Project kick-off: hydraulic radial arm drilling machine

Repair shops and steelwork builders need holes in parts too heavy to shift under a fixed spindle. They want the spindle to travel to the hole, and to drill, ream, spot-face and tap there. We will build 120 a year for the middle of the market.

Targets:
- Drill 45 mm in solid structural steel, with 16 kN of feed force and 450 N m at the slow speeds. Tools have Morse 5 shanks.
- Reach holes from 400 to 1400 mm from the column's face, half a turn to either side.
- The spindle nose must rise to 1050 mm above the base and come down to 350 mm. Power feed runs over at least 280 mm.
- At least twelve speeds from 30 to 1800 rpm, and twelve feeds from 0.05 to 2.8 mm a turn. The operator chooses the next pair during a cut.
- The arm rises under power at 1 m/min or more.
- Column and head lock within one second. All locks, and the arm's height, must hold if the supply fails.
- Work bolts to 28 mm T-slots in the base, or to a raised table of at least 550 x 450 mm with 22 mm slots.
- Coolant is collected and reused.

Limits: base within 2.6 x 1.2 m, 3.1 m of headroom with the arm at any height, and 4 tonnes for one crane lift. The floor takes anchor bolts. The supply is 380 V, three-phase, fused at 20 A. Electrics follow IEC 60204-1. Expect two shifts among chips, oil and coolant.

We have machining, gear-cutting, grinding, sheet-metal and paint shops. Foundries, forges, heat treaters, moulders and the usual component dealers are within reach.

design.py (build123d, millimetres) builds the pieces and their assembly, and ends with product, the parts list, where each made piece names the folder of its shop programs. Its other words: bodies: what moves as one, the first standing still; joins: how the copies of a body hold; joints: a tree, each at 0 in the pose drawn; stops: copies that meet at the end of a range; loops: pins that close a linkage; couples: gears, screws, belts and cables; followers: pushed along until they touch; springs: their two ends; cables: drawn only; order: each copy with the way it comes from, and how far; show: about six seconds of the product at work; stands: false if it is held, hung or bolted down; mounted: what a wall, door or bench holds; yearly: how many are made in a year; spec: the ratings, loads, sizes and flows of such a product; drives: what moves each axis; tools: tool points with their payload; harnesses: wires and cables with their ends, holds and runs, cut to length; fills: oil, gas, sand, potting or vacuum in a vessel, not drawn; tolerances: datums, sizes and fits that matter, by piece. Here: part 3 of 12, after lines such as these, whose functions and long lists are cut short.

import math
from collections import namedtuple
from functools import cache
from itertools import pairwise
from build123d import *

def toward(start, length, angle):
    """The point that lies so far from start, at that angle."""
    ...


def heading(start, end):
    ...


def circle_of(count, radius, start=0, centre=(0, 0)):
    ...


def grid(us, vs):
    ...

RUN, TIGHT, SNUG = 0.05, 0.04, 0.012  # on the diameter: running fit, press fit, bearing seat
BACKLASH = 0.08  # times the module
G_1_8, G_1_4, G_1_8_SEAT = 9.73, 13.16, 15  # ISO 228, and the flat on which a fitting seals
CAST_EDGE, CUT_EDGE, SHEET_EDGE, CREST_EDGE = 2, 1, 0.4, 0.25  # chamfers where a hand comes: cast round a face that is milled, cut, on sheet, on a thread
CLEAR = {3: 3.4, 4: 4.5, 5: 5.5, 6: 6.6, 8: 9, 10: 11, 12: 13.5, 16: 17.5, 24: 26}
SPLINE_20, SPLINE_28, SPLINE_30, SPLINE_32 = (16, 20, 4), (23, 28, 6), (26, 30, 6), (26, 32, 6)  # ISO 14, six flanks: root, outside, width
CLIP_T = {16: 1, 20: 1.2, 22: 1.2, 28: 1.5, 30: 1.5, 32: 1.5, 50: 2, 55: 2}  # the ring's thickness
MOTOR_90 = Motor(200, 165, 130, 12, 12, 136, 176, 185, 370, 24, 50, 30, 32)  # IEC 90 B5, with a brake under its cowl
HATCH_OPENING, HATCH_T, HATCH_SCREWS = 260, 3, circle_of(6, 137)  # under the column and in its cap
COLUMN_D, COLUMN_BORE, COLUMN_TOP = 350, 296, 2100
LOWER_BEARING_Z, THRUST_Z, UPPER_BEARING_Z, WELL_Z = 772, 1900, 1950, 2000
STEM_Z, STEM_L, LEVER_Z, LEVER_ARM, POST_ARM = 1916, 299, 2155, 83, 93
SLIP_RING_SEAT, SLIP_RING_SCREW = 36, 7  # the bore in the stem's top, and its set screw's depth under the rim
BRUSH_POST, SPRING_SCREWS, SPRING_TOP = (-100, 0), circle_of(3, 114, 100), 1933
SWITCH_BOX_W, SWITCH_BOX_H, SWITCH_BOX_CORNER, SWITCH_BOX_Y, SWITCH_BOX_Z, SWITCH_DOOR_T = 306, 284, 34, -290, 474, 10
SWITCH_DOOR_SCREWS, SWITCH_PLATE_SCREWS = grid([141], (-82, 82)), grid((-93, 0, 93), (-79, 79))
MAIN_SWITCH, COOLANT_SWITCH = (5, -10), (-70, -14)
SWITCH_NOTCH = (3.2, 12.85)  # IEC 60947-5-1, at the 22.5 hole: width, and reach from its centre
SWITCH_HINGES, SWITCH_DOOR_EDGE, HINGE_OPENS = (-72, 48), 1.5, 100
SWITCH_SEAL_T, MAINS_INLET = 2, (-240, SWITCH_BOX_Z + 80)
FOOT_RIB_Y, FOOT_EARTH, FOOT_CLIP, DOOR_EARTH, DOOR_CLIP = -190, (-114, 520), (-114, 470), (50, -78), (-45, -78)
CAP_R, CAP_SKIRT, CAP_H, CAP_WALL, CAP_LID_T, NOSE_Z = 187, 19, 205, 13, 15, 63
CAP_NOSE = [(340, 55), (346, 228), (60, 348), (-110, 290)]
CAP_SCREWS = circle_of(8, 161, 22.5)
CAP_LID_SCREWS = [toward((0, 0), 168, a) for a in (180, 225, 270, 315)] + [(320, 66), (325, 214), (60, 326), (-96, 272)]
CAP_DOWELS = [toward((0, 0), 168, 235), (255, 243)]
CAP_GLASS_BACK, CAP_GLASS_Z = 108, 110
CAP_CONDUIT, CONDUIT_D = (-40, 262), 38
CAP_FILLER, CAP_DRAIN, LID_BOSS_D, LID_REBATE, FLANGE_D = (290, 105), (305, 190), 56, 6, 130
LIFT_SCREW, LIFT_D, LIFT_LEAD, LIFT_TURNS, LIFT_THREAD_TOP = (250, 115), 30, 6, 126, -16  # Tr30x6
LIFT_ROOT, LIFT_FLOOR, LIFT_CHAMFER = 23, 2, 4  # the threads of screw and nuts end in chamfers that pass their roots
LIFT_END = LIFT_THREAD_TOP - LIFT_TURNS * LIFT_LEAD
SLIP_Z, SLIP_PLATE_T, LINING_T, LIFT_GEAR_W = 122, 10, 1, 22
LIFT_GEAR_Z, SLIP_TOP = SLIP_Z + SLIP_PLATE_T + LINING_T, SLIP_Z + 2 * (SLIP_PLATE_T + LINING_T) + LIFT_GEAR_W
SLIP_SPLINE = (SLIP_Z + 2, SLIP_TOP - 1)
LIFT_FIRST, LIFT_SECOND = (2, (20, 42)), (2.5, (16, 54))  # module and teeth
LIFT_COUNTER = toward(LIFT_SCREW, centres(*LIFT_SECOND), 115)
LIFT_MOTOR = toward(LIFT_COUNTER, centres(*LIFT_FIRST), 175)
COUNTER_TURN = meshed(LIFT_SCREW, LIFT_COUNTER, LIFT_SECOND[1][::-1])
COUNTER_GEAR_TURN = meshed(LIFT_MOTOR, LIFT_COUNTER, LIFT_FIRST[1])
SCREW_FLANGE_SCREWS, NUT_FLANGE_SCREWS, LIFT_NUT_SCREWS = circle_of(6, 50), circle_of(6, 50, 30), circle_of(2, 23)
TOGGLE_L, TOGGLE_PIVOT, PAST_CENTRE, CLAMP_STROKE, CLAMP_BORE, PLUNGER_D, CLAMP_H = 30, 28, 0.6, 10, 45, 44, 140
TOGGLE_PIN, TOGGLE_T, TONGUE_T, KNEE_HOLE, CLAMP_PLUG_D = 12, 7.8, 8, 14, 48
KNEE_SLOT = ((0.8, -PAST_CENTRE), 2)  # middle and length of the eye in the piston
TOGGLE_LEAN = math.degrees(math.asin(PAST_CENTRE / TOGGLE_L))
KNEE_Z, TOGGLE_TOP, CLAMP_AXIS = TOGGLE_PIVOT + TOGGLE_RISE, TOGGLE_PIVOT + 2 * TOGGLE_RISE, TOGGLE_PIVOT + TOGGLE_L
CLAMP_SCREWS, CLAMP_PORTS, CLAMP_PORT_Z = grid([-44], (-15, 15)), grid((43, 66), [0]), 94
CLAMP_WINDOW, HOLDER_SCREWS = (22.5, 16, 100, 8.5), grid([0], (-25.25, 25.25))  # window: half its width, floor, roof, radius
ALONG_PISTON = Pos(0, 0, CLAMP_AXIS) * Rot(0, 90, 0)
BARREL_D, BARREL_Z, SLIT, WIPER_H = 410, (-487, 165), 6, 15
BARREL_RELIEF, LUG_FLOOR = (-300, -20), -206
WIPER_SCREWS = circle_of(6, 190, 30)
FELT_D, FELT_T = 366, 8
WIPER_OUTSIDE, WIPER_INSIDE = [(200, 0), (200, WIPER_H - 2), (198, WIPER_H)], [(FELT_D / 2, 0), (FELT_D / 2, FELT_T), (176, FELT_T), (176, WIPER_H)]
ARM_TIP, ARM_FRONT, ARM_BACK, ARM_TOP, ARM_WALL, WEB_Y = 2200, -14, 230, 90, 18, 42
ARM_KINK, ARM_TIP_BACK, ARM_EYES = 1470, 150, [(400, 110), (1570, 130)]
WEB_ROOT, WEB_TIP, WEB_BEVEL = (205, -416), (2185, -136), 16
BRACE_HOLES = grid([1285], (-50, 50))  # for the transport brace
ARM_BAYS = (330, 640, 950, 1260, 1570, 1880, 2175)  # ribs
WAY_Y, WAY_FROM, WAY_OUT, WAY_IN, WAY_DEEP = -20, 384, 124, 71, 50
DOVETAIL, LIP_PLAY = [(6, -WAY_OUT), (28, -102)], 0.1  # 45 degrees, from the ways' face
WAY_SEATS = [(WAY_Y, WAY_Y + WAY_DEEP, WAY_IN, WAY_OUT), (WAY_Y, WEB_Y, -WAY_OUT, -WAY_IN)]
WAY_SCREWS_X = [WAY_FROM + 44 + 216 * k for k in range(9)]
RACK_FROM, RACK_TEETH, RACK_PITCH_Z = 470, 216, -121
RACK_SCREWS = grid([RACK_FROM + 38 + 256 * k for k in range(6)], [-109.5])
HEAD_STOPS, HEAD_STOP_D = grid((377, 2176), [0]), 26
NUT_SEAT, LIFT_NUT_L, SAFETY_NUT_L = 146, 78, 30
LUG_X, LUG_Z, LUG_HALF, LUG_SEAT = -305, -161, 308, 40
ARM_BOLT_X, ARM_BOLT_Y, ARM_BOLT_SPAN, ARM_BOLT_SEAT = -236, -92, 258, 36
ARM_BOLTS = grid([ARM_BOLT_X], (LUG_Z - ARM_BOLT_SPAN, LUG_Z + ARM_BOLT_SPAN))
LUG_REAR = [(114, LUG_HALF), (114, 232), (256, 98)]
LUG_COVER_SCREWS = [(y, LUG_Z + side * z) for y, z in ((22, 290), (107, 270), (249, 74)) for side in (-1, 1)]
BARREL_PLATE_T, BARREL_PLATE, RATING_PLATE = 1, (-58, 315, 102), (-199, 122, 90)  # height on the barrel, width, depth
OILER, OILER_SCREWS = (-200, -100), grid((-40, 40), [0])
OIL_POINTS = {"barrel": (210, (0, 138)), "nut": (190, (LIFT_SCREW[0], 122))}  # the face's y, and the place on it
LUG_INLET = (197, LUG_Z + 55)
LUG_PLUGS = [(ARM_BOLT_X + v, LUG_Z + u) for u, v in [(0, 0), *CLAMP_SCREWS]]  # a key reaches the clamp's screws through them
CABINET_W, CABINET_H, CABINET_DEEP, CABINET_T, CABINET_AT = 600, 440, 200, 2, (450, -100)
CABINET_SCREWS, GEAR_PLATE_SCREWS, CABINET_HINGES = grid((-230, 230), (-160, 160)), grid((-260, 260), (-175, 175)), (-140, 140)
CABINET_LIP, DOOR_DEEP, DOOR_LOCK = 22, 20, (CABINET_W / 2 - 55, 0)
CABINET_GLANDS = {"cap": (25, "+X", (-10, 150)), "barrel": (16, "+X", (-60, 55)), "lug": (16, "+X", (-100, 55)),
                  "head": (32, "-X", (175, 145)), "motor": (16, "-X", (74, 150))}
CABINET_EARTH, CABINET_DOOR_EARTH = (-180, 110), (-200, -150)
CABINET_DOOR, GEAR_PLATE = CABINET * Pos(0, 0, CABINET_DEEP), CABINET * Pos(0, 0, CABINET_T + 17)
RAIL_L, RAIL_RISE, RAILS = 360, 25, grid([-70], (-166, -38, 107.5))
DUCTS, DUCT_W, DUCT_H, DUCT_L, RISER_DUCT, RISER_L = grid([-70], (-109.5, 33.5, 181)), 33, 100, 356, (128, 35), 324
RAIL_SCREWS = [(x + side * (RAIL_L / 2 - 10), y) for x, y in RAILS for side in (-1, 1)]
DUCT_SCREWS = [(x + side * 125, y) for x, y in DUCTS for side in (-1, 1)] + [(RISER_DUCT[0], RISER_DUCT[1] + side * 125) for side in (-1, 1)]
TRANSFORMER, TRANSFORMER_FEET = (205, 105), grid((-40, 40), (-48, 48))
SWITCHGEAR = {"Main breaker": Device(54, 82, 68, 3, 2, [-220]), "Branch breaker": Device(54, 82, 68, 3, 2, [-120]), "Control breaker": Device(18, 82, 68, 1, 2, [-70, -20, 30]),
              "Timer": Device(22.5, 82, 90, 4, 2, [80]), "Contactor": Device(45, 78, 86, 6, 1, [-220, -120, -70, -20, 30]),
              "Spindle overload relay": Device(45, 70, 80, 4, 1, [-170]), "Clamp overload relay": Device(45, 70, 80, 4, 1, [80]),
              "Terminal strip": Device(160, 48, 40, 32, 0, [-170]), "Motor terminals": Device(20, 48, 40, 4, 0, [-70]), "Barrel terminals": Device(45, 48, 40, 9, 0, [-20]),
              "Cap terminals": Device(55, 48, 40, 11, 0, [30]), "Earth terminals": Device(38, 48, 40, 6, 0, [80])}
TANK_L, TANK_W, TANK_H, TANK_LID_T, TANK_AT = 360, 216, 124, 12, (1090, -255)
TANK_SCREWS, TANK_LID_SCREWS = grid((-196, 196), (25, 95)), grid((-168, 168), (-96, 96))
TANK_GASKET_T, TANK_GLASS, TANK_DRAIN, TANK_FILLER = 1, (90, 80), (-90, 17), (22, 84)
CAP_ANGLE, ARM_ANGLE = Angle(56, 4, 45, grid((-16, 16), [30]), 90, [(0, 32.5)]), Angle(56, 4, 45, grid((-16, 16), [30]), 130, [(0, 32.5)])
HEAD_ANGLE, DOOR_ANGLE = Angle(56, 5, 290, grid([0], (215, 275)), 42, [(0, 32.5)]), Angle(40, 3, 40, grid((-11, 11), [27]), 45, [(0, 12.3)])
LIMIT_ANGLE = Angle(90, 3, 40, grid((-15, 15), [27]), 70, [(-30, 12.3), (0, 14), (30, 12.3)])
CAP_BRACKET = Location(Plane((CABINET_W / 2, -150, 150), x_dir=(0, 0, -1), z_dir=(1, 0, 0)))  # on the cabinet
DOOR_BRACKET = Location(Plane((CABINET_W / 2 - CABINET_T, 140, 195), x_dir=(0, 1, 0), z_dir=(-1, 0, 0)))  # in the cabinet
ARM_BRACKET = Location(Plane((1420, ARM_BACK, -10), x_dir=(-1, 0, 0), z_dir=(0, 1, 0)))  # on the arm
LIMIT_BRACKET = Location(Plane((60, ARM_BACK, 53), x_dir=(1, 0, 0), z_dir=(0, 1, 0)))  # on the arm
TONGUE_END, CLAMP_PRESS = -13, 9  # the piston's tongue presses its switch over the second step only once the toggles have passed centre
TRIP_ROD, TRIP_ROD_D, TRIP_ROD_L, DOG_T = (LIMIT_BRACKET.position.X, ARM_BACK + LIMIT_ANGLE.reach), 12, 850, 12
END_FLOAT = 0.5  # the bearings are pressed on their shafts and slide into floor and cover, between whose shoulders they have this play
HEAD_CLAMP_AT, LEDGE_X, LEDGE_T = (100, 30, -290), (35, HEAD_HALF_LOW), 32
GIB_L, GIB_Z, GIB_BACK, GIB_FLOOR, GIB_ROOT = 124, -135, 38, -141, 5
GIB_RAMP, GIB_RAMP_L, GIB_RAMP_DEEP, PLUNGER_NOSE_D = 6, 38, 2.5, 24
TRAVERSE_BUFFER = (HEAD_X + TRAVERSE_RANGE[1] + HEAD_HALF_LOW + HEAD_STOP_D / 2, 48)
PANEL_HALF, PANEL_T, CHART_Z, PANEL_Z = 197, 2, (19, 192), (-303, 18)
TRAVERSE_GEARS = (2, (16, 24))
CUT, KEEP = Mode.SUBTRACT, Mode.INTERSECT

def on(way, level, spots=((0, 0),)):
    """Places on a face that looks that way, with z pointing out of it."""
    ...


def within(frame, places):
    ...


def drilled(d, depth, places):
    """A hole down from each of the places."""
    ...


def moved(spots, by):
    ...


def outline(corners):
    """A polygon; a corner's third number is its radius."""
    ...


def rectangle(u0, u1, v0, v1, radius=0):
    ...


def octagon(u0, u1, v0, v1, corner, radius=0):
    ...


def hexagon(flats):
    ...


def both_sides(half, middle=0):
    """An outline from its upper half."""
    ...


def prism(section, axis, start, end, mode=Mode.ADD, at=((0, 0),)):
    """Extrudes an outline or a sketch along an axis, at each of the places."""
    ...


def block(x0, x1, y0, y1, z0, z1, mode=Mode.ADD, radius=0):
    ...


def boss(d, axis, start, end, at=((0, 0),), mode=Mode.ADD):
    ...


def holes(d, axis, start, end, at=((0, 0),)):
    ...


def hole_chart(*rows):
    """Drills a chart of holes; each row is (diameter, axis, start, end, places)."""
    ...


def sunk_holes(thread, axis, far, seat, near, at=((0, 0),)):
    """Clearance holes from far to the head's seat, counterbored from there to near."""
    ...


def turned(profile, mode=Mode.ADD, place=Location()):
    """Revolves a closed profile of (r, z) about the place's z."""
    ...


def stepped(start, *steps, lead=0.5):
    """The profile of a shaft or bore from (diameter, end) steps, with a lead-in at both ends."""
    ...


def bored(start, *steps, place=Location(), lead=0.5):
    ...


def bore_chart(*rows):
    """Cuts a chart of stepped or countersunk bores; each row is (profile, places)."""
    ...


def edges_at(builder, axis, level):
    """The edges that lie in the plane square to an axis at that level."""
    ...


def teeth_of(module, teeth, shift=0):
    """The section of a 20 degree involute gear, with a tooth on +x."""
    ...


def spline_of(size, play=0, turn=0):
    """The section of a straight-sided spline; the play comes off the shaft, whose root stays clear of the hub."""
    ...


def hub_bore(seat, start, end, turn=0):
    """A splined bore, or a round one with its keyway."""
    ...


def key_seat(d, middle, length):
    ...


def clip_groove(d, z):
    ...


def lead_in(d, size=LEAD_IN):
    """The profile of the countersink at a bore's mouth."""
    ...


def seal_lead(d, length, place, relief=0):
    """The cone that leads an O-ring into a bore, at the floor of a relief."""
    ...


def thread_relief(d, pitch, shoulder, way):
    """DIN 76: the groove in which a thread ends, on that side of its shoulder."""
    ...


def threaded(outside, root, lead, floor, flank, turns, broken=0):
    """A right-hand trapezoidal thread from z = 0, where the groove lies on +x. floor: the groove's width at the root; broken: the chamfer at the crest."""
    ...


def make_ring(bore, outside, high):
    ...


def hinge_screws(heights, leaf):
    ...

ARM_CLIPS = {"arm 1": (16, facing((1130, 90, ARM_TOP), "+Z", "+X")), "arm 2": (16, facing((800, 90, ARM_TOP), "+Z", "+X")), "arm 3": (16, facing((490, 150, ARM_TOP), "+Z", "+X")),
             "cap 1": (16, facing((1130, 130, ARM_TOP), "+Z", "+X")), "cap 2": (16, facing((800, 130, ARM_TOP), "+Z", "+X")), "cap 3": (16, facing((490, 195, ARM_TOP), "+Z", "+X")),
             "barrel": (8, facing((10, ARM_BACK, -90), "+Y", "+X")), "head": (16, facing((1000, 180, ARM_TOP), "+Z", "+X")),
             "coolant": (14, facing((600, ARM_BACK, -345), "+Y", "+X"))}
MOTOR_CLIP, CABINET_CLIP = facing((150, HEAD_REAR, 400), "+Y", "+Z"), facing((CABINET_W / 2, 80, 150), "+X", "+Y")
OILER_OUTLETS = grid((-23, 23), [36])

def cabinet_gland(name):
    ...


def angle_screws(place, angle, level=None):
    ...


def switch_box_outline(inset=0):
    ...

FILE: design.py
def make_column_lever():
    half = [(-LEVER_ARM - 16, 25, 6), (-64, 25, 20), (-25, 55, 20), (25, 55, 20), (64, 25, 20), (POST_ARM + 16, 25, 4), (POST_ARM + 16, 10.1), (POST_ARM - 26, 10.1, 8.5)]
    with BuildPart() as lever:
        prism([(c[1], c[0], *c[2:]) for c in both_sides(half)], "Z", -12, 15)
        holes(64, "Z", -12, 15)
        holes(12, "Z", -12, 15, [(0, -LEVER_ARM)])
        holes(12 - 2 * SNUG, "X", -40, 40, [(POST_ARM, 0)])
    return lever.part


def make_thrust_button():  # the plunger lifts the lever by it
    with BuildPart() as button:
        turned([(0, -3), (6, -3), (10, -2), (10, 0), (6 + TIGHT / 2, 0), (6 + TIGHT / 2, 11), (5.5, 12), (0, 12)])
    return button.part


def make_lever_post():
    high = LEVER_Z - WELL_Z
    with BuildPart() as post:
        turned(stepped(-28, (16, 0), (34, high + 14), lead=1.5))
        thread_relief(16, 2, 0, -1)
        prism(rectangle(-10, 10, -20, 20), "Z", high - 18, high + 14, CUT, grid((-20, 20), [0]))
        holes(12.1, "X", -20, 20, [(0, high)])
    return post.part


def make_clamp_washer():
    with BuildPart() as washer:
        turned([(30.25, 0), (38, 0), (45, 2), (45, 10), (30.25, 10)])
    return washer.part


def make_slip_ring(part):
    with BuildPart() as ring:
        if part == "core":
            turned(stepped(-16, (SLIP_RING_SEAT - RUN, 0), (60, 4), (50 - RUN, 60), (60, 64)))
            holes(26, "Z", -16, 40)
        else:
            turned(rectangle(25, 55, 4.05, 59.95))
            block(BRUSH_POST[0] - 12, -50, -12, 12, 30, 35)
            holes(CLEAR[6], "Z", 30, 35, [BRUSH_POST])
    return ring.part


def make_brush_post():
    high = STEM_Z + STEM_L + 30 - WELL_Z
    with BuildPart() as post:
        turned(stepped(-15, (10, 0), (16, high), lead=1))
        thread_relief(10, 1.5, 0, -1)
        holes(6, "Z", high - 15, high)
    return post.part


def make_switch_door():
    with BuildPart() as door:
        prism(switch_box_outline(), "Z", 0, SWITCH_DOOR_T)
        chamfer(door.edges().group_by(Axis.Z)[-1], SWITCH_DOOR_EDGE)
        block(-98, 85, -68, 68, 0, SWITCH_DOOR_T, CUT, 10)
        holes(CLEAR[5], "Z", 0, SWITCH_DOOR_T, SWITCH_DOOR_SCREWS)
        holes(4, "Z", 0, SWITCH_DOOR_T, SWITCH_PLATE_SCREWS)
        holes(5, "Z", 0, SWITCH_DOOR_T, [DOOR_EARTH, DOOR_CLIP])
        holes(4, "X", -SWITCH_BOX_W / 2, 10 - SWITCH_BOX_W / 2, hinge_screws(SWITCH_HINGES, "moving"))
    return door.part


def make_switch_door_seal():  # drawn free; the door squeezes it by a third
    free = 1.5 * SWITCH_SEAL_T
    with BuildPart() as seal:
        prism(switch_box_outline(2), "Z", -free, 0)
        prism(switch_box_outline(24), "Z", -free, 0, CUT)
        block(-36, 36, 10 - SWITCH_BOX_H / 2, 42 - SWITCH_BOX_H / 2, -free, 0, radius=8)
        holes(6, "Z", -free, 0, SWITCH_DOOR_SCREWS)
    return seal.part


def make_switch_plate():
    with BuildPart() as plate:
        block(-102, 102, -88, 88, 0, PANEL_T, radius=12)
        chamfer(edges_at(plate, "Z", PANEL_T), SHEET_EDGE)
        holes(CLEAR[4], "Z", 0, PANEL_T, SWITCH_PLATE_SCREWS)
        holes(22.5, "Z", 0, PANEL_T, [MAIN_SWITCH, COOLANT_SWITCH])
        prism(rectangle(-SWITCH_NOTCH[0] / 2, SWITCH_NOTCH[0] / 2, 0, SWITCH_NOTCH[1]), "Z", 0, PANEL_T, CUT, [MAIN_SWITCH, COOLANT_SWITCH])
    return plate.part


def make_cam_switch(size):
    """The front of a rotary switch for a 22 mm hole. A ring nut on its neck clamps it, and its lug lies in the hole's notch."""
    with BuildPart() as switch:
        block(-size / 2, size / 2, -size / 2, size / 2, 0, 7, radius=4)
        holes(4, "Z", 6, 7, grid((5 - size / 2, size / 2 - 5), (5 - size / 2, size / 2 - 5)))  # the face plate's sunk screws
        boss(22, "Z", -26, 0)
        block(0.1 - SWITCH_NOTCH[0] / 2, SWITCH_NOTCH[0] / 2 - 0.1, 0, SWITCH_NOTCH[1] - 0.2, 0.2 - PANEL_T, 0)
        turned(rectangle(10.5, 12, -22, -19), CUT)
        holes(8, "Z", -20, 7)
    return switch.part


@cache
def make_contact_block():
    """Latches on the neck of a rotary switch."""
    with BuildPart() as chamber:
        block(-23, 23, -23, 23, -66, -14, radius=4)
        turned([(0, -26), (11, -26), (11, -22), (10.5, -22), (11, -19), (11, -14), (0, -14)], CUT)
        holes(6, "Z", -66, -61, grid((-14, 0, 14), (-16, 16)))
    return chamber.part


def make_switch_knob(d):
    with BuildPart() as knob:
        turned(stepped(-20, (8 - RUN, 7.1), (d, 15)))
        prism([(-5, -0.62 * d, 3), (5, -0.62 * d, 3), (3.5, d / 2, 2), (-3.5, d / 2, 2)], "Z", 12, 32)
    return knob.part


# ================================================================ toggle clamp
@cache
def make_clamp_body():
    half, floor, roof, radius = CLAMP_WINDOW
    with BuildPart() as body:
        prism([(-58, 0), (30, 0), (30, 30), (86, 30), (86, CLAMP_PORT_Z), (30, CLAMP_PORT_Z), (30, 120), (-30, 120), (-30, floor), (-58, floor)], "Y", -28, 28)
        prism(rectangle(-half, half, floor, roof, radius), "X", -30, 24, CUT)
        holes(PLUNGER_D, "Z", 72, 120)
        bored(20, (25, 33), (29.2, 36.4), (25, 40), (CLAMP_BORE, 71), (CLAMP_PLUG_D + 0.5, 75), (CLAMP_PLUG_D, 86), place=ALONG_PISTON, lead=0)
        seal_lead(CLAMP_BORE, 2.5, ALONG_PISTON * Pos(0, 0, 71), 6)  # the rear port opens into the relief
        holes(TOGGLE_PIN - 2 * SNUG, "Y", -28, 28, [(0, TOGGLE_PIVOT)])
        holes(KNEE_HOLE, "Y", -28, 28, [(0, CLAMP_AXIS)])  # the knee pin is pressed in through it
        holes(G_1_8, "Z", CLAMP_PORT_Z - 10.5, CLAMP_PORT_Z, CLAMP_PORTS)
        holes(3.5, "Z", CLAMP_AXIS, CLAMP_PORT_Z, CLAMP_PORTS)
        holes(CLEAR[10], "Z", 0, floor, CLAMP_SCREWS)
        holes(4, "X", -30, -19, [(y, CLAMP_AXIS) for _, y in HOLDER_SCREWS])
    return body.part


@cache
def make_toggle_seat():
    """Stands on the window's floor and takes the toggles' thrust off their pin."""
    with BuildPart() as seat:
        prism(rectangle(-14, 14, CLAMP_WINDOW[1], TOGGLE_PIVOT + 11, 2), "Y", -1.5 * TONGUE_T, 1.5 * TONGUE_T)
        holes(TOGGLE_PIN + RUN, "Y", -1.5 * TONGUE_T, 1.5 * TONGUE_T, [(0, TOGGLE_PIVOT)])
    return seat.part


@cache
def make_clamp_piston():
    """Along z. Its tongue has a closed eye, in which the knee pin sinks toward +x as the toggles fold."""
    with BuildPart() as piston:
        turned(stepped(TONGUE_END, (25 - RUN, 40), (30, 44), (CLAMP_BORE - RUN, 47), (CLAMP_BORE - 5, 51), (CLAMP_BORE - RUN, 54), (30, 64)))
        prism(rectangle(-15, 15, -5, 5), "Z", TONGUE_END, 20, CUT, grid([0], (-5 - TONGUE_T / 2, 5 + TONGUE_T / 2)))
        with BuildSketch(Plane.XZ):
            with Locations(KNEE_SLOT[0]):
                SlotCenterToCenter(KNEE_SLOT[1], TOGGLE_PIN + RUN)
        extrude(amount=TONGUE_T, both=True, mode=CUT)
    return piston.part


@cache
def make_clamp_plug():  # M48x1.5
    with BuildPart() as plug:
        turned(stepped(0, (CLAMP_PLUG_D, 14), (CLAMP_PLUG_D + 7, 21), lead=1))
        thread_relief(CLAMP_PLUG_D, 1.5, 14, -1)
        holes(6, "Z", 15, 21, circle_of(2, 15))
    return plug.part


@cache
def make_toggle():
    """A round-ended link, a little wider in the middle: it turns on the lower pin and grips the upper one."""
    with BuildPart() as link:
        prism([(v, u, r) for u, v, r in both_sides([(-9, 9, 9), (TOGGLE_L / 2, 12, 8), (TOGGLE_L + 9, 9, 9)])], "Z", 0, TOGGLE_T)
        holes(TOGGLE_PIN + RUN, "Z", 0, TOGGLE_T)
        holes(TOGGLE_PIN - SNUG, "Z", 0, TOGGLE_T, [(0, TOGGLE_L)])
    return link.part


def toggles(pair):
    """The upper links lie beside the piston's tongue, the lower ones outside them."""
    x, z, lean, lane = (0, TOGGLE_PIVOT, TOGGLE_LEAN, 2) if pair == "lower" else (-PAST_CENTRE, KNEE_Z, -TOGGLE_LEAN, 1)
    return [Pos(x, side * lane * TONGUE_T + TOGGLE_T / 2, z) * Rot(90, 0, 0) * Rot(0, 0, lean) for side in (1, -1)]

def plunger_tongues():
    """Three tongues carry the top pin on both sides of each link."""
    prism(rectangle(-25, 25, -TONGUE_T / 2, TONGUE_T / 2), "Z", 78, 98, CUT, grid([0], (-TONGUE_T, TONGUE_T)))
    holes(TOGGLE_PIN + RUN, "Y", -PLUNGER_D, PLUNGER_D, [(0, TOGGLE_TOP)])


@cache
def make_plunger():
    with BuildPart() as plunger:
        turned(stepped(78, (PLUNGER_D - RUN, CLAMP_H)))
        plunger_tongues()
        holes(8, "Z", CLAMP_H - 20, CLAMP_H)
    return plunger.part


def ramp(z, beyond):
    """A strip along the gib's ramp, whose middle is at z."""
    ends = [toward((0, z), side * GIB_RAMP_L / 2, -GIB_RAMP) for side in (-1, 1)]
    return [*ends, *(toward(end, beyond, 90 - GIB_RAMP) for end in ends[::-1])]


def make_head_plunger():
    """Its nose passes between the housing's hooks, and slopes as the gib's ramp does."""
    top = GIB_Z + GIB_RAMP_DEEP - HEAD_CLAMP_AT[2]
    with BuildPart() as plunger:
        turned(stepped(78, (PLUNGER_D - RUN, 120), (PLUNGER_NOSE_D, top + 2)))
        plunger_tongues()
        prism(ramp(top, 5), "Y", -PLUNGER_NOSE_D, PLUNGER_NOSE_D, CUT)
    return plunger.part


# ================================================================ cap and lift drive
def tangent_from(point, side):
    return toward((0, 0), CAP_R, heading((0, 0), point) + side * math.degrees(math.acos(CAP_R / math.hypot(*point))))


@cache
def cap_plan(inset=0):
    front, rear = tangent_from(CAP_NOSE[0], -1), tangent_from(CAP_NOSE[-1], 1)
    with BuildSketch() as plan:
        with BuildLine():
            Polyline(front, *CAP_NOSE, rear)
            ThreePointArc(rear, toward((0, 0), CAP_R, 230), front)
        make_face()
        fillet([v for v in plan.vertices() if math.hypot(v.X, v.Y) > CAP_R + 1], 20)
        if inset:
            offset(amount=-inset)
    return plan.sketch


def cap_glass_place():
    along = heading(CAP_NOSE[0], tangent_from(CAP_NOSE[0], -1))
    return Pos(*toward(CAP_NOSE[0], CAP_GLASS_BACK, along), CAP_GLASS_Z) * Rot(0, 0, along + 90) * Rot(0, 90, 0)


def cap_outlet_place():  # for the lift motor's cable
    along = heading(CAP_NOSE[2], CAP_NOSE[3])
    return Pos(*toward(CAP_NOSE[2], 55, along), 160) * Rot(0, 0, along - 90) * Rot(0, 90, 0)


def cap_casting():
    floor, lid = NOSE_Z + 15, CAP_H - CAP_LID_T
    with BuildSketch() as rooms:  # for clamp, gears and cable
        add(cap_plan(CAP_WALL))
        Circle(CAP_R - 1, mode=CUT)
        add(outline(rectangle(54, 66, 0, 400)), mode=CUT)
        fillet([v for v in rooms.vertices() if abs(math.hypot(v.X, v.Y) - CAP_R + 1) < 0.01], 3)
        Circle(CAP_R - CAP_WALL - 1)
    with BuildPart() as cap:
        prism(cap_plan(), "Z", NOSE_Z, CAP_H)
        fillet(cap.edges().group_by(Axis.Z)[-1], 4)
        turned([(0, -CAP_SKIRT), (CAP_R, -CAP_SKIRT, 3), (CAP_R, NOSE_Z), (0, NOSE_Z)])
        prism(rooms.sketch, "Z", floor, lid, CUT)
        bored(-CAP_SKIRT, (COLUMN_D, 0), (COLUMN_BORE, 15), (2 * (CAP_R - CAP_WALL - 1), floor), lead=0)
        boss(22, "Z", lid - 35, lid, CAP_LID_SCREWS + CAP_DOWELS)
        prism(cap_plan(LID_REBATE), "Z", lid, CAP_H, CUT)
        boss(120, "Z", floor, 86, [LIFT_SCREW])
        boss(80, "Z", floor, 94, [LIFT_SCREW])
        boss(60, "Z", floor, 94, [LIFT_COUNTER])
        boss(28, "Z", floor, 94, [TRIP_ROD])
        block(-60, -5, 150, 200, lid - 60, lid, CUT)  # the way of cables and hoses
    return cap.part


def make_cap():
    floor, lid = NOSE_Z + 15, CAP_H - CAP_LID_T
    with BuildPart() as cap:
        add(cap_casting())
        bored(NOSE_Z, (55 - SNUG, 76), (46, 78), (34, 90), (52, 94), place=Pos(*LIFT_SCREW), lead=0)
        bored(79, (32, 82), (42 - SNUG, 94), place=Pos(*LIFT_COUNTER), lead=0)
        drilled(33, CAP_WALL + 1, [cap_glass_place()])
        drilled(16, CAP_WALL + 1, [cap_outlet_place()])
        hole_chart(
            (32, "Z", NOSE_Z, floor, [CAP_CONDUIT]),
            (G_1_4, "Z", NOSE_Z, floor, [CAP_DRAIN]),
            (10, "Z", NOSE_Z, NOSE_Z + 22, [TRIP_ROD]),
            (CLEAR[10], "Z", 0, 15, CAP_SCREWS),
            (8, "Z", lid - 19, lid, CAP_LID_SCREWS),
            (8 - SNUG, "Z", lid - 14, lid, CAP_DOWELS),
            (8, "Z", NOSE_Z, NOSE_Z + 19, moved(SCREW_FLANGE_SCREWS, LIFT_SCREW)),
        )
    return cap.part


def cap_lid_casting():
    with BuildPart() as lid:
        prism(cap_plan(LID_REBATE + 1), "Z", 0, CAP_LID_T)
        chamfer(edges_at(lid, "Z", CAP_LID_T), CAST_EDGE)
        boss(LID_BOSS_D, "Z", -13, 0, [LIFT_COUNTER])
        holes(HATCH_OPENING, "Z", 0, CAP_LID_T)
    return lid.part


def make_cap_lid():
    with BuildPart() as lid:
        add(cap_lid_casting())
        bored(-13, (32 + SNUG, END_FLOAT - 3), (26, -1), place=Pos(*LIFT_COUNTER), lead=0)  # the lid slides over the countershaft's upper bearing
        bore_chart((lead_in(32 + SNUG), on("-Z", -13, [LIFT_COUNTER])))
        bored(0, (50, CAP_LID_T - 4), (MOTOR_90.spigot, CAP_LID_T), place=Pos(*LIFT_MOTOR), lead=0)
        holes(10, "Z", 0, CAP_LID_T, circle_of(4, MOTOR_90.circle / 2, 45, LIFT_MOTOR))
        holes(G_1_4, "Z", 0, CAP_LID_T, [CAP_FILLER])
        sunk_holes(8, "Z", 0, 6, CAP_LID_T, CAP_LID_SCREWS)
        holes(8 + SNUG, "Z", 0, CAP_LID_T, CAP_DOWELS)
        holes(5, "Z", 0, CAP_LID_T, HATCH_SCREWS)
    return lid.part


@cache
def make_hatch():
    """Bedded on sealing compound, one shuts the sump off from the column's foot and the switch box in it.
    The other opens on the brushes and the column clamp's nuts while the cap's lid stays on."""
    with BuildPart() as hatch:
        boss(HATCH_OPENING + 30, "Z", 0, HATCH_T)
        holes(CLEAR[5], "Z", 0, HATCH_T, HATCH_SCREWS)
    return hatch.part


def make_screw_flange():
    with BuildPart() as flange:
        turned(stepped(-15, (FLANGE_D, 0), lead=1.5))
        bored(-15, (31, -8), (47 - TIGHT, 0))
        holes(CLEAR[8], "Z", -15, 0, SCREW_FLANGE_SCREWS)
    return flange.part


def chamfer_lift_thread():
    neck, reach = LIFT_D / 2 - LIFT_CHAMFER, LIFT_CHAMFER + 1
    ends = [outline([(neck, z), (neck + reach, z - way), (neck + reach, z + way * reach)]) for z, way in ((LIFT_END, 1), (LIFT_THREAD_TOP, -1))]
    revolve([(Plane.YZ * end).face() for end in ends], Axis.Z, clean=False, mode=CUT)


def lift_screw_blank(start=LIFT_END):
    with BuildPart() as blank:
        turned([(0, LIFT_THREAD_TOP), (11, LIFT_THREAD_TOP), (11, -4), (LIFT_D / 2, 0), (LIFT_D / 2, SLIP_Z), (11.2, SLIP_Z), (11.2, SLIP_SPLINE[1]),
                (10, SLIP_SPLINE[1]), (10, 185), (9, 186), (0, 186)])
        prism(spline_of(SPLINE_28, RUN), "Z", *SLIP_SPLINE)
        if start < LIFT_THREAD_TOP:
            boss(LIFT_D, "Z", start, LIFT_THREAD_TOP)
            chamfer_lift_thread()
    return blank.part


def make_lift_screw():
    end, middle = (threaded(LIFT_D, LIFT_ROOT, LIFT_LEAD, LIFT_FLOOR, 15, turns, CREST_EDGE) for turns in (1, LIFT_TURNS - 2))
    with BuildPart() as screw:
        add(lift_screw_blank(LIFT_THREAD_TOP))
        add([Pos(0, 0, z) * end for z in (LIFT_END, LIFT_THREAD_TOP - LIFT_LEAD)], clean=False)
        chamfer_lift_thread()
        add(Pos(0, 0, LIFT_END + LIFT_LEAD) * middle, clean=False)
    return screw.part


def lift_nut_blank(length):
    with BuildPart() as blank:
        turned(stepped(-length, (60 - RUN, 0), lead=1))
        bored(-length, (LIFT_ROOT, 0), place=Rot(0, 0, 90), lead=LIFT_CHAMFER + 0.5)
    return blank.part


def make_lift_nut(length):  # the working nut, and the safety nut that it keeps from turning by a pin
    with BuildPart() as nut:
        add(lift_nut_blank(length))
        add(Pos(0, 0, -length - LIFT_LEAD) * threaded(LIFT_D + 1, LIFT_ROOT + 1, LIFT_LEAD, LIFT_FLOOR, 15, length // LIFT_LEAD + 2), mode=CUT)
        if length == LIFT_NUT_L:
            holes(6, "Z", -14, 0, LIFT_NUT_SCREWS)
            holes(6 - SNUG, "Z", -length, 14 - length, [(0, 23)])
            holes(4, "Y", 0, 30, [(0, OIL_POINTS["nut"][1][1] - NUT_SEAT)])
        else:
            holes(6.1, "Z", -length, 0, [(0, 23)])
    return nut.part


def make_nut_flange():
    with BuildPart() as flange:
        turned(stepped(0, (FLANGE_D, 14), lead=1))
        holes(32, "Z", 0, 14)
        sunk_holes(8, "Z", 0, 6, 14, NUT_FLANGE_SCREWS)
        sunk_holes(6, "Z", 0, 7, 14, LIFT_NUT_SCREWS)
    return flange.part


@cache
def make_gear(module, teeth, width, seat, turn=0):
    """A spur gear from z = 0, with a hub 1 proud of each face. Placed at that turn, its bore lines up with the shaft."""
    with BuildPart() as gear:
        prism(teeth_of(module, teeth), "Z", 0, width)
        boss((seat[1] if isinstance(seat, tuple) else seat) + 12, "Z", -1, width + 1)
        hub_bore(seat, -1, width + 1, -turn)
    return gear.part


@cache
def make_loose_gear(module, teeth, width, bore):
    with BuildPart() as gear:
        prism(teeth_of(module, teeth), "Z", 0, width)
        bored(0, (bore, width))
    return gear.part


def make_lift_counter_gear():
    return make_gear(LIFT_FIRST[0], LIFT_FIRST[1][1], 20, 22, COUNTER_GEAR_TURN - COUNTER_TURN)


def make_lift_gear():
    return make_loose_gear(LIFT_SECOND[0], LIFT_SECOND[1][1], LIFT_GEAR_W, SPLINE_28[1])


@cache
def make_slip_plate():
    with BuildPart() as plate:
        turned(stepped(0, (80, SLIP_PLATE_T)))
        hub_bore(SPLINE_28, 0, SLIP_PLATE_T)
    return plate.part


def make_lift_countershaft():  # both bearings are pressed on at the bench; the lift gear passes the upper one
    with BuildPart() as shaft:
        turned(stepped(82, (20 + SNUG, 94), (22, 121), (28, 175), (19, 178), (15 + SNUG, 187)))
        prism(teeth_of(LIFT_SECOND[0], LIFT_SECOND[1][0]), "Z", LIFT_GEAR_Z - 1, LIFT_GEAR_Z + LIFT_GEAR_W + 1)
        key_seat(22, 110, 18)
        clip_groove(22, 99 - CLIP_T[22])
    return shaft.part


def make_lift_pinion():
    """A sleeve on the motor's shaft, toothed at its tip; z = 0 is the motor's flange."""
    with BuildPart() as pinion:
        turned(stepped(-85, (32, -62), (40, -8)))
        prism(teeth_of(LIFT_FIRST[0], LIFT_FIRST[1][0]), "Z", -106, -84)
        hub_bore(24, -52, -8)
        holes(32, "Z", -56, -52)  # the slotting tool runs out here
        holes(6, "X", -20, 0, [(0, -30)])
    return pinion.part


# ================================================================ arm
def web_bottom(x):
    return WEB_ROOT[1] + (x - WEB_ROOT[0]) * (WEB_TIP[1] - WEB_ROOT[1]) / (WEB_TIP[0] - WEB_ROOT[0])


def plate_screws(plate):
    """Where the screws of a curved plate stand on the barrel."""
    z, wide, high = plate
    swing, rise = math.degrees(math.asin((wide - 14) / BARREL_D)), high / 2 - (24 if plate == BARREL_PLATE else 7)
    return [Rot(0, 0, side * swing) * Pos(0, -BARREL_D / 2 - BARREL_PLATE_T, z + up * rise) * Rot(90, 0, 0) for side in (-1, 1) for up in (-1, 1)]


def arm_casting():
    under_way = DOVETAIL[1][1]
    with BuildPart() as cores:
        for x0, x1 in pairwise(ARM_BAYS):
            x0, x1 = x0 + 7, x1 - 7
            prism([(x0, web_bottom(x0) + ARM_WALL, 15), (x1, web_bottom(x1) + ARM_WALL, 15), (x1, ARM_TOP - ARM_WALL - 2, 15), (x0, ARM_TOP - ARM_WALL - 2, 15)], "Y", WEB_Y + ARM_WALL, ARM_BACK)
            prism(rectangle(x0, x1, 24 - WAY_IN, WAY_IN - 24, 15), "Y", ARM_FRONT + 22, ARM_BACK)
        prism([(100, ARM_BACK), (100, 181, 8), (150, 142), (183, 95, 6), (202, 95, 6), (202, 148), (230, 166), (350, 166), (350, ARM_BACK)], "Z", -360, 55)
        block(212, 350, ARM_FRONT + 22, 64, -40, 40)
        prism([(0, -50), (ARM_TIP, -50), (ARM_TIP, ARM_TIP_BACK - ARM_WALL), (ARM_KINK, ARM_BACK - ARM_WALL), (0, ARM_BACK - ARM_WALL)], "Z", -500, 200, KEEP)
    with BuildPart() as arm:
        prism([(-40, WEB_ROOT[1]), WEB_ROOT, WEB_TIP, (WEB_TIP[0], under_way), (ARM_TIP, under_way), (ARM_TIP, ARM_TOP), (-40, ARM_TOP)], "Y", WEB_Y, ARM_BACK)
        chamfer(arm.edges().group_by(Axis.Y)[0].sort_by(Axis.Z)[:2], WEB_BEVEL)
        prism([(-40, 0), (ARM_TIP, 0), (ARM_TIP, ARM_TIP_BACK, 10), (ARM_KINK, ARM_BACK), (120, ARM_BACK, 100), (-40, 198)], "Z", -500, 200, KEEP)
        back = arm.faces().filter_by(lambda face: face.normal_at().Y > 0.5)
        chamfer([edge for edge in back.edges() if abs((edge % 0.5).Z) < 0.5], CAST_EDGE)
        prism([(ARM_FRONT, -94, 5), (WEB_Y + 1, -94), (WEB_Y + 1, ARM_TOP), (ARM_FRONT, ARM_TOP, 5)], "X", 150, ARM_TIP)
        block(150, 370, WEB_Y - 2, 190, ARM_TOP - 1, 134, radius=14)
        boss(FLANGE_D + 6, "Z", ARM_TOP, NUT_SEAT, [LIFT_SCREW])
        boss(84, "Z", -428, -380, [LIFT_SCREW])
        turned([(0, BARREL_Z[0]), (BARREL_D / 2, BARREL_Z[0], 4), (BARREL_D / 2, BARREL_Z[1], 4), (0, BARREL_Z[1])])
        prism([(-150, -132), (LUG_X, -68, 6), (LUG_X, 60), (-150, 60)], "Z", LUG_Z - LUG_HALF, LUG_Z + LUG_HALF)
        fillet(arm.edges(Select.NEW).filter_by(Axis.Z).sort_by(Axis.Y)[0], 20)
        prism(both_sides([(50, LUG_HALF), *((y, z, 10) for y, z in LUG_REAR)], LUG_Z), "X", LUG_X, -110)
        chamfer(edges_at(arm, "X", LUG_X), CUT_EDGE)
        add(cores.part, mode=CUT)
        boss(56, "Z", ARM_TOP - 55, ARM_TOP - 1, ARM_EYES)
        prism(rectangle(-5, 150, -105, 62, 8), "Y", 190, ARM_BACK)  # pad for the limit switches
        boss(26, "Y", 190, OIL_POINTS["barrel"][0], [OIL_POINTS["barrel"][1]])
        holes(90, "Y", 100, ARM_BACK, [((x0 + x1) / 2, -30) for x0, x1 in pairwise(ARM_BAYS)])  # core openings
        chamfer(edges_at(arm, "Y", ARM_BACK).filter_by(lambda edge: edge.is_closed) + edges_at(arm, "Z", NUT_SEAT).filter_by(GeomType.CIRCLE).sort_by(SortBy.LENGTH)[-1:], CAST_EDGE)
        bored(BARREL_Z[0], (COLUMN_D, BARREL_RELIEF[0]), (COLUMN_D + 6, BARREL_RELIEF[1]), (COLUMN_D, BARREL_Z[1]), lead=0)
        prism(both_sides([(LUG_SEAT, 294, 4), (100, 294, 8), (100, 226, 8), (242, 92, 8)], LUG_Z), "X", LUG_X, LUG_FLOOR, CUT)  # the clamp's room
        prism([(-207, 128), (-165, 128, 8), (-126, 168, 8), (-126, 212, 2), (-207, 212)], "Z", LUG_Z - 112, LUG_Z + 112, CUT)
        holes(24, "X", -127, -109, [LUG_INLET])
        prism(rectangle(-50, 8, LUG_Z - 225, LUG_Z + 225, 12), "X", LUG_X, LUG_FLOOR, CUT)
        holes(40, "Z", -430, NUT_SEAT, [LIFT_SCREW])
    return arm.part


def make_arm():
    with BuildPart() as arm:
        add(arm_casting())
        for seat in WAY_SEATS:
            prism(rectangle(*seat), "X", WAY_FROM, ARM_TIP, CUT)
        block(LUG_X, 0, -SLIT / 2, SLIT / 2, *BARREL_Z, CUT)
        drilled(5, 13, [place for _, place in ARM_CLIPS.values()])
        drilled(6, 16, angle_screws(ARM_BRACKET, ARM_ANGLE, 0) + angle_screws(LIMIT_BRACKET, LIMIT_ANGLE, 0))
        bore_chart((stepped(-50, (4, -11), (G_1_8, 0), lead=0), [on("+Y", face, [at])[0] for face, at in OIL_POINTS.values()]))
        drilled(3, 9, plate_screws(BARREL_PLATE) + plate_screws(RATING_PLATE))
        hole_chart(
            (60, "Z", NUT_SEAT - 126, NUT_SEAT, [LIFT_SCREW]),
            (20, "Z", ARM_TOP - 38, ARM_TOP, ARM_EYES),  # for lifting eyes
            (CLEAR[16], "Y", -130, LUG_SEAT, ARM_BOLTS),
            (ARM_BOLT_SEAT, "Y", -130, ARM_BOLT_Y, ARM_BOLTS),
            (16, "Y", 200, LUG_REAR[2][0], LUG_PLUGS),
            (10, "Y", LUG_SEAT - 20, LUG_SEAT, LUG_PLUGS[1:]),
            (5, "X", LUG_X, LUG_X + 12, LUG_COVER_SCREWS),
            (8, "Z", NUT_SEAT - 24, NUT_SEAT, moved(NUT_FLANGE_SCREWS, LIFT_SCREW)),
            (5, "Z", BARREL_Z[1] - 12, BARREL_Z[1], WIPER_SCREWS),
            (5, "Z", BARREL_Z[0], BARREL_Z[0] + 12, WIPER_SCREWS),
            (10, "Z", WAY_IN - 20, WAY_IN, grid(WAY_SCREWS_X, [16])),
            (8, "Z", -WAY_IN, 18 - WAY_IN, grid(WAY_SCREWS_X, [17])),
            (5, "Y", WEB_Y, WEB_Y + 13, RACK_SCREWS),
            (12, "Y", ARM_FRONT, ARM_FRONT + 24, HEAD_STOPS),
            (12, "Y", ARM_FRONT, ARM_FRONT + 16, BRACE_HOLES),
            (12, "Z", ARM_TOP - 22, ARM_TOP, [TRAVERSE_BUFFER]),
            (8, "Y", ARM_BACK - 22, ARM_BACK, moved(CABINET_SCREWS, CABINET_AT)),
            (10, "Y", ARM_BACK - 22, ARM_BACK, moved(TANK_SCREWS, TANK_AT)),
            (5, "Y", LUG_REAR[2][0] - 14, LUG_REAR[2][0], moved(OILER_SCREWS, OILER)),
        )
    return arm.part


def upper_way_section():
    return octagon(*WAY_SEATS[0], 1)


def make_upper_way():
    """The hardened bar that the head's rollers run on."""
    with BuildPart() as way:
        prism(upper_way_section(), "X", WAY_FROM, ARM_TIP)
        sunk_holes(10, "Z", WAY_IN, WAY_IN + 40, WAY_OUT, grid(WAY_SCREWS_X, [16]))
    return way.part


def make_lower_way():
    with BuildPart() as way:
        prism([(WAY_Y, -WAY_IN), (WAY_Y, -WAY_OUT), *moved(DOVETAIL, (WAY_Y, 0)), (WEB_Y, DOVETAIL[1][1]), (WEB_Y, -WAY_IN)], "X", WAY_FROM, ARM_TIP)
        sunk_holes(8, "Z", -WAY_IN, -WAY_IN - 16, -WAY_OUT, grid(WAY_SCREWS_X, [17]))
    return way.part


def rack_gaps(module, count):
    """What the cutter takes out of a rack, as (along, toward the pinion) from the start of its pitch line."""
    pitch, slope = math.pi * module, math.tan(math.radians(20))
    half = pitch / 4 + module * BACKLASH / 2
    comb = [((k + 0.5) * pitch + side * (half + high * module * slope), high * module) for k in range(count) for side, high in ((-1, 1.1), (-1, -1.25), (1, -1.25), (1, 1.1))]
    return Face(Wire.make_polygon(comb + [(comb[-1][0], 2 * module), (comb[0][0], 2 * module)]))


def make_rack():
    module = TRAVERSE_GEARS[0]
    pitch = math.pi * module
    with BuildPart() as rack:
        block(RACK_FROM, RACK_FROM + round(RACK_TEETH * pitch), WEB_Y - 16, WEB_Y, RACK_PITCH_Z - module, DOVETAIL[1][1])
        prism(Rot(180, 0, 0) * rack_gaps(module, RACK_TEETH), "Y", WEB_Y - 17, WEB_Y + 1, CUT, [(RACK_FROM, RACK_PITCH_Z)])
        sunk_holes(5, "Y", WEB_Y, WEB_Y - 7, WEB_Y - 16, RACK_SCREWS)
    return rack.part


def make_wiper_felt():
    return make_ring(COLUMN_D, FELT_D, FELT_T)


def make_stop_sleeve():
    return make_ring(13, HEAD_STOP_D, 20)


@cache
def make_wiper_ring():
    with BuildPart() as ring:
        turned(WIPER_OUTSIDE + WIPER_INSIDE[::-1])
        block(-210, -170, -SLIT / 2, SLIT / 2, 0, WIPER_H, CUT)
        sunk_holes(5, "Z", 0, 8, WIPER_H, WIPER_SCREWS)
    return ring.part


def make_clamp_yoke():  # draws both bolts of the barrel alike
    with BuildPart() as yoke:
        prism(both_sides([(30, 280), (30, 238, 10), (195, 79, 20)]) + both_sides([(5, 280), (5, 205, 10), (CLAMP_H, 78, 10)])[::-1], "X", -20, 20)
        holes(CLEAR[16], "Y", 0, 40, grid([0], (-ARM_BOLT_SPAN, ARM_BOLT_SPAN)))
        sunk_holes(8, "Y", CLAMP_H, CLAMP_H + 36, 195)
    return yoke.part


def make_clamp_cover():
    with BuildPart() as cover:
        prism(both_sides([(-60, LUG_HALF - 1, 8), *((y - 1, z - 1, 10) for y, z in LUG_REAR)], LUG_Z), "X", -3, 0)
        chamfer(edges_at(cover, "X", -3), SHEET_EDGE)
        holes(CLEAR[5], "X", -3, 0, LUG_COVER_SCREWS)
    return cover.part


def make_barrel_plate(plate):
    z, wide, high = plate
    with BuildPart() as sheet:
        turned(rectangle(BARREL_D / 2, BARREL_D / 2 + BARREL_PLATE_T, z - high / 2, z + high / 2))
        swing = math.degrees(math.asin(wide / BARREL_D))
        prism([(0, 0), toward((0, 0), 400, -90 - swing), toward((0, 0), 400, swing - 90)], "Z", z - high, z + high, KEEP)
        if plate == BARREL_PLATE:
            prism(both_sides([(-wide / 2 - 2, 34), (0, high / 2 - 0.5), (wide / 2 + 2, 34)], z), "Y", -BARREL_D, 0, KEEP)
        for place in plate_screws(plate):
            bored(-3, (CLEAR[3], 1), place=place, lead=0)
    return sheet.part


def make_oiler():
    """A hand pump on its bottle; y = 0 is the face that it is screwed to."""
    with BuildPart() as oiler:
        turned([(0, -125), (22, -125), (29, -70), (29, -12), (32, -12), (32, 10), (6, 10), (6, 32), (14, 32), (14, 42), (0, 42)], place=Pos(0, 36, 0))
        block(-48, 48, 0, 6, -12, 10)
        holes(CLEAR[5], "Y", 0, 6, OILER_SCREWS)
        boss(9, "Z", 10, 22, OILER_OUTLETS)
        holes(2.5, "Z", 0, 22, OILER_OUTLETS)
    return oiler.part


# ================================================================ cabinet; z points out of its door
def cabinet_section():
    """Back, sides and lips, as x and z."""
    x, t = CABINET_W / 2, CABINET_T
    half = [(0, x, 2 * t), (CABINET_DEEP, x, 2 * t), (CABINET_DEEP, x - CABINET_LIP, 0), (CABINET_DEEP - t, x - CABINET_LIP, 0), (CABINET_DEEP - t, x - t, t), (t, x - t, t)]
    return [(v, u, r) for u, v, r in both_sides(half)]


def make_cabinet():
    x, y = CABINET_W / 2, CABINET_H / 2
    with BuildPart() as cabinet:
        prism(cabinet_section(), "Y", -y, y)
        holes(CLEAR[8], "Z", 0, CABINET_T, CABINET_SCREWS)
        holes(6, "Z", 0, CABINET_T, GEAR_PLATE_SCREWS)
        holes(6, "X", x - CABINET_T, x, [CABINET_EARTH])
        drilled(CLEAR[6], CABINET_T, [CABINET_CLIP])
        holes(4, "X", -x, CABINET_T - x, [(v, CABINET_DEEP + deep) for v, deep in hinge_screws(CABINET_HINGES, "fixed")])
        drilled(CLEAR[6], CABINET_T, angle_screws(CAP_BRACKET, CAP_ANGLE, 0) + angle_screws(DOOR_BRACKET, DOOR_ANGLE, 0))
        for name, (d, _, _) in CABINET_GLANDS.items():
            drilled(d + 0.5, CABINET_T, [cabinet_gland(name)])
    return cabinet.part


@cache
def make_cabinet_end():
    """Roof or floor, welded in between the sides; y = 0 is its outer face."""
    x, t = CABINET_W / 2, CABINET_T
    lip = [(0, t), (0, CABINET_DEEP, 2 * t), (CABINET_LIP, CABINET_DEEP), (CABINET_LIP, CABINET_DEEP - t), (t, CABINET_DEEP - t, t), (t, t)]
    with BuildPart() as end:
        prism(rectangle(t - x, x - t, t, CABINET_DEEP - t, t), "Y", 0, t)
        prism(rectangle(CABINET_LIP - x - t, x + t - CABINET_LIP, CABINET_DEEP - 3 * t, CABINET_DEEP), "Y", 0, t, CUT)
        prism(lip, "X", CABINET_LIP - x + 0.3, x - CABINET_LIP - 0.3)
    return end.part


def make_cabinet_door():
    x, y, t = CABINET_W / 2, CABINET_H / 2, CABINET_T
    with BuildPart() as door:
        for axis, half, run in (("Y", x, y), ("X", y, x)):
            pan = both_sides([(DOOR_DEEP, half, 2 * t), (0, half, 0), (0, half - t, 0), (DOOR_DEEP - t, half - t, t)])
            prism([(v, u, r) for u, v, r in pan], axis, 2.5 * t - run, run - 2.5 * t)
        holes(22.5, "Z", 0, DOOR_DEEP, [DOOR_LOCK])
        holes(6, "Z", 0, DOOR_DEEP, [CABINET_DOOR_EARTH])
        holes(4, "X", -x, t - x, hinge_screws(CABINET_HINGES, "moving"))
    return door.part


def make_cabinet_seal():  # a 25 mm strip, drawn as the shut door squeezes it
    x, y = CABINET_W / 2 - 8, CABINET_H / 2 - 8
    with BuildPart() as seal:
        block(-x, x, -y, y, 0, DOOR_DEEP - CABINET_T, radius=6)
        block(13 - x, x - 13, 13 - y, y - 13, 0, DOOR_DEEP, CUT, 4)
    return seal.part


def make_door_lock(part):
    """A quarter-turn lock; z = 0 is the door's face."""
    with BuildPart() as lock:
        if part == "body":
            turned(stepped(-22, (22, 0), (30, 5)))
            holes(12, "Z", -22, 5)
        elif part == "knob":
            turned(stepped(-22.05, (12 - RUN, 5.05), (22, 10)))
            block(-4, 4, -20, 20, 10, 26, radius=3)
            block(-3.5, 3.5, -3.5, 3.5, -24.8, -22)
            holes(5, "Z", -25, -12)
        else:
            block(-9, 45, -9, 9, -25.05, -22.05, radius=4)
            block(-3.5, 3.5, -3.5, 3.5, -26, -22, CUT)
    return lock.part

def make_gear_plate():
    with BuildPart() as plate:
        block(-270, 270, -190, 190, 0, 3, radius=5)
        holes(CLEAR[6], "Z", 0, 3, GEAR_PLATE_SCREWS)
        holes(5, "Z", 0, 3, RAIL_SCREWS + moved(TRANSFORMER_FEET, TRANSFORMER))
        holes(4, "Z", 0, 3, DUCT_SCREWS)
    return plate.part


@cache
def make_standoff():
    with BuildPart() as standoff:
        prism(hexagon(12), "Z", 0, 14)
        boss(6.15, "Z", -CABINET_T, 0)  # its knurled shank
        holes(6, "Z", 0.3, 14)
    return standoff.part


@cache
def make_din_rail(length):  # EN 60715, 35 x 7.5
    with BuildPart() as rail:
        prism([(v, u) for u, v in both_sides([(0, 13.5), (6.5, 13.5), (6.5, 17.5), (7.5, 17.5), (7.5, 12.5), (1, 12.5)])], "X", -length / 2, length / 2)
        holes(CLEAR[5], "Z", 0, 1, rail_holes(length))
    return rail.part


def rail_holes(length):
    return grid((10 - length / 2, length / 2 - 10), [0])


@cache
def make_rail_post():  # raises the terminals between the deep ducts
    with BuildPart() as post:
        prism(hexagon(10), "Z", 0, RAIL_RISE)
        boss(5, "Z", -8, 0)
        holes(5, "Z", RAIL_RISE - 10, RAIL_RISE)
    return post.part


def on_rail(name):
    device = SWITCHGEAR[name]
    return within(GEAR_PLATE, on("+Z", RAIL_RISE + 7.5, grid(device.xs, [RAILS[device.rail][1]])))


@cache
def make_duct(length, slots, slot_w):
    """Slotted wiring duct with its lid on."""
    with BuildPart() as duct:
        prism(rectangle(-DUCT_W / 2, DUCT_W / 2, 0, DUCT_H, 1), "X", -length / 2, length / 2)
        prism(rectangle(1 - DUCT_W / 2, DUCT_W / 2 - 1, 1.5, DUCT_H - 1.5), "X", -length / 2, length / 2, CUT)
        prism(rectangle(-slot_w / 2, slot_w / 2, 12, DUCT_H - 6), "Y", -DUCT_W, DUCT_W, CUT, grid(slots, [0]))
        for x in (-125, 125):
            bored(0, (CLEAR[4], 1.5), (10, DUCT_H), place=Pos(x, 0), lead=0)
    return duct.part


@cache
def make_rail_device(wide, high, deep, poles, inner_rows=()):
    """Switchgear that clips on the rail."""
    with BuildPart() as device:
        prism([(v, u) for u, v in both_sides([(0, 17.5), (-1, 17.5), (-1, 16.7), (-4, 18), (-4, high / 2), (0.65 * deep, high / 2), (0.65 * deep, high / 4), (deep, high / 4)])], "X", -wide / 2, wide / 2)
        entry, xs = min(7, 0.6 * wide / poles), [wide * ((k + 0.5) / poles - 0.5) for k in range(poles)]
        holes(entry, "Z", 0.65 * deep - 5, deep, grid(xs, (-0.38 * high, 0.38 * high)))
        if inner_rows:
            holes(entry, "Z", deep - 5, deep, grid(xs, inner_rows))
    return device.part


def make_switchgear(name):
    return make_rail_device(*SWITCHGEAR[name][:4])


def make_transformer():
    with BuildPart() as transformer:
        block(-50, 50, -56, 56, 0, 3)
        block(-52, 52, -24, 24, 3, 95)
        block(-32, 32, -42, 42, 20, 78, radius=10)
        block(-40, 40, -10, 10, 95, 112)
        holes(CLEAR[5], "Z", 0, 3, TRANSFORMER_FEET)
    return transformer.part


# ================================================================ power unit of the clamps
def tank_room():
    return octagon(8 - TANK_L / 2, TANK_L / 2 - 8, 8 - TANK_W / 2, TANK_W / 2 - 8, 22, 6)


def tank_casting():
    x, y, rim = TANK_L / 2, TANK_W / 2, TANK_H - TANK_GASKET_T
    with BuildPart() as tank:
        block(-x, x, -y, y, 0, rim, radius=12)
        block(-x - 30, x + 30, -y, 12 - y, 8, TANK_H - 12)
        prism(tank_room(), "Z", 8, rim, CUT)
    return tank.part


def make_oil_tank():
    y = TANK_W / 2
    with BuildPart() as tank:
        add(tank_casting())
        holes(CLEAR[10], "Y", -y, 12 - y, TANK_SCREWS)
        holes(8, "Z", TANK_H - 21, TANK_H, TANK_LID_SCREWS)
        holes(33, "Y", y - 8, y, [TANK_GLASS])
        holes(G_1_4, "Y", y - 8, y, [TANK_DRAIN])
    return tank.part
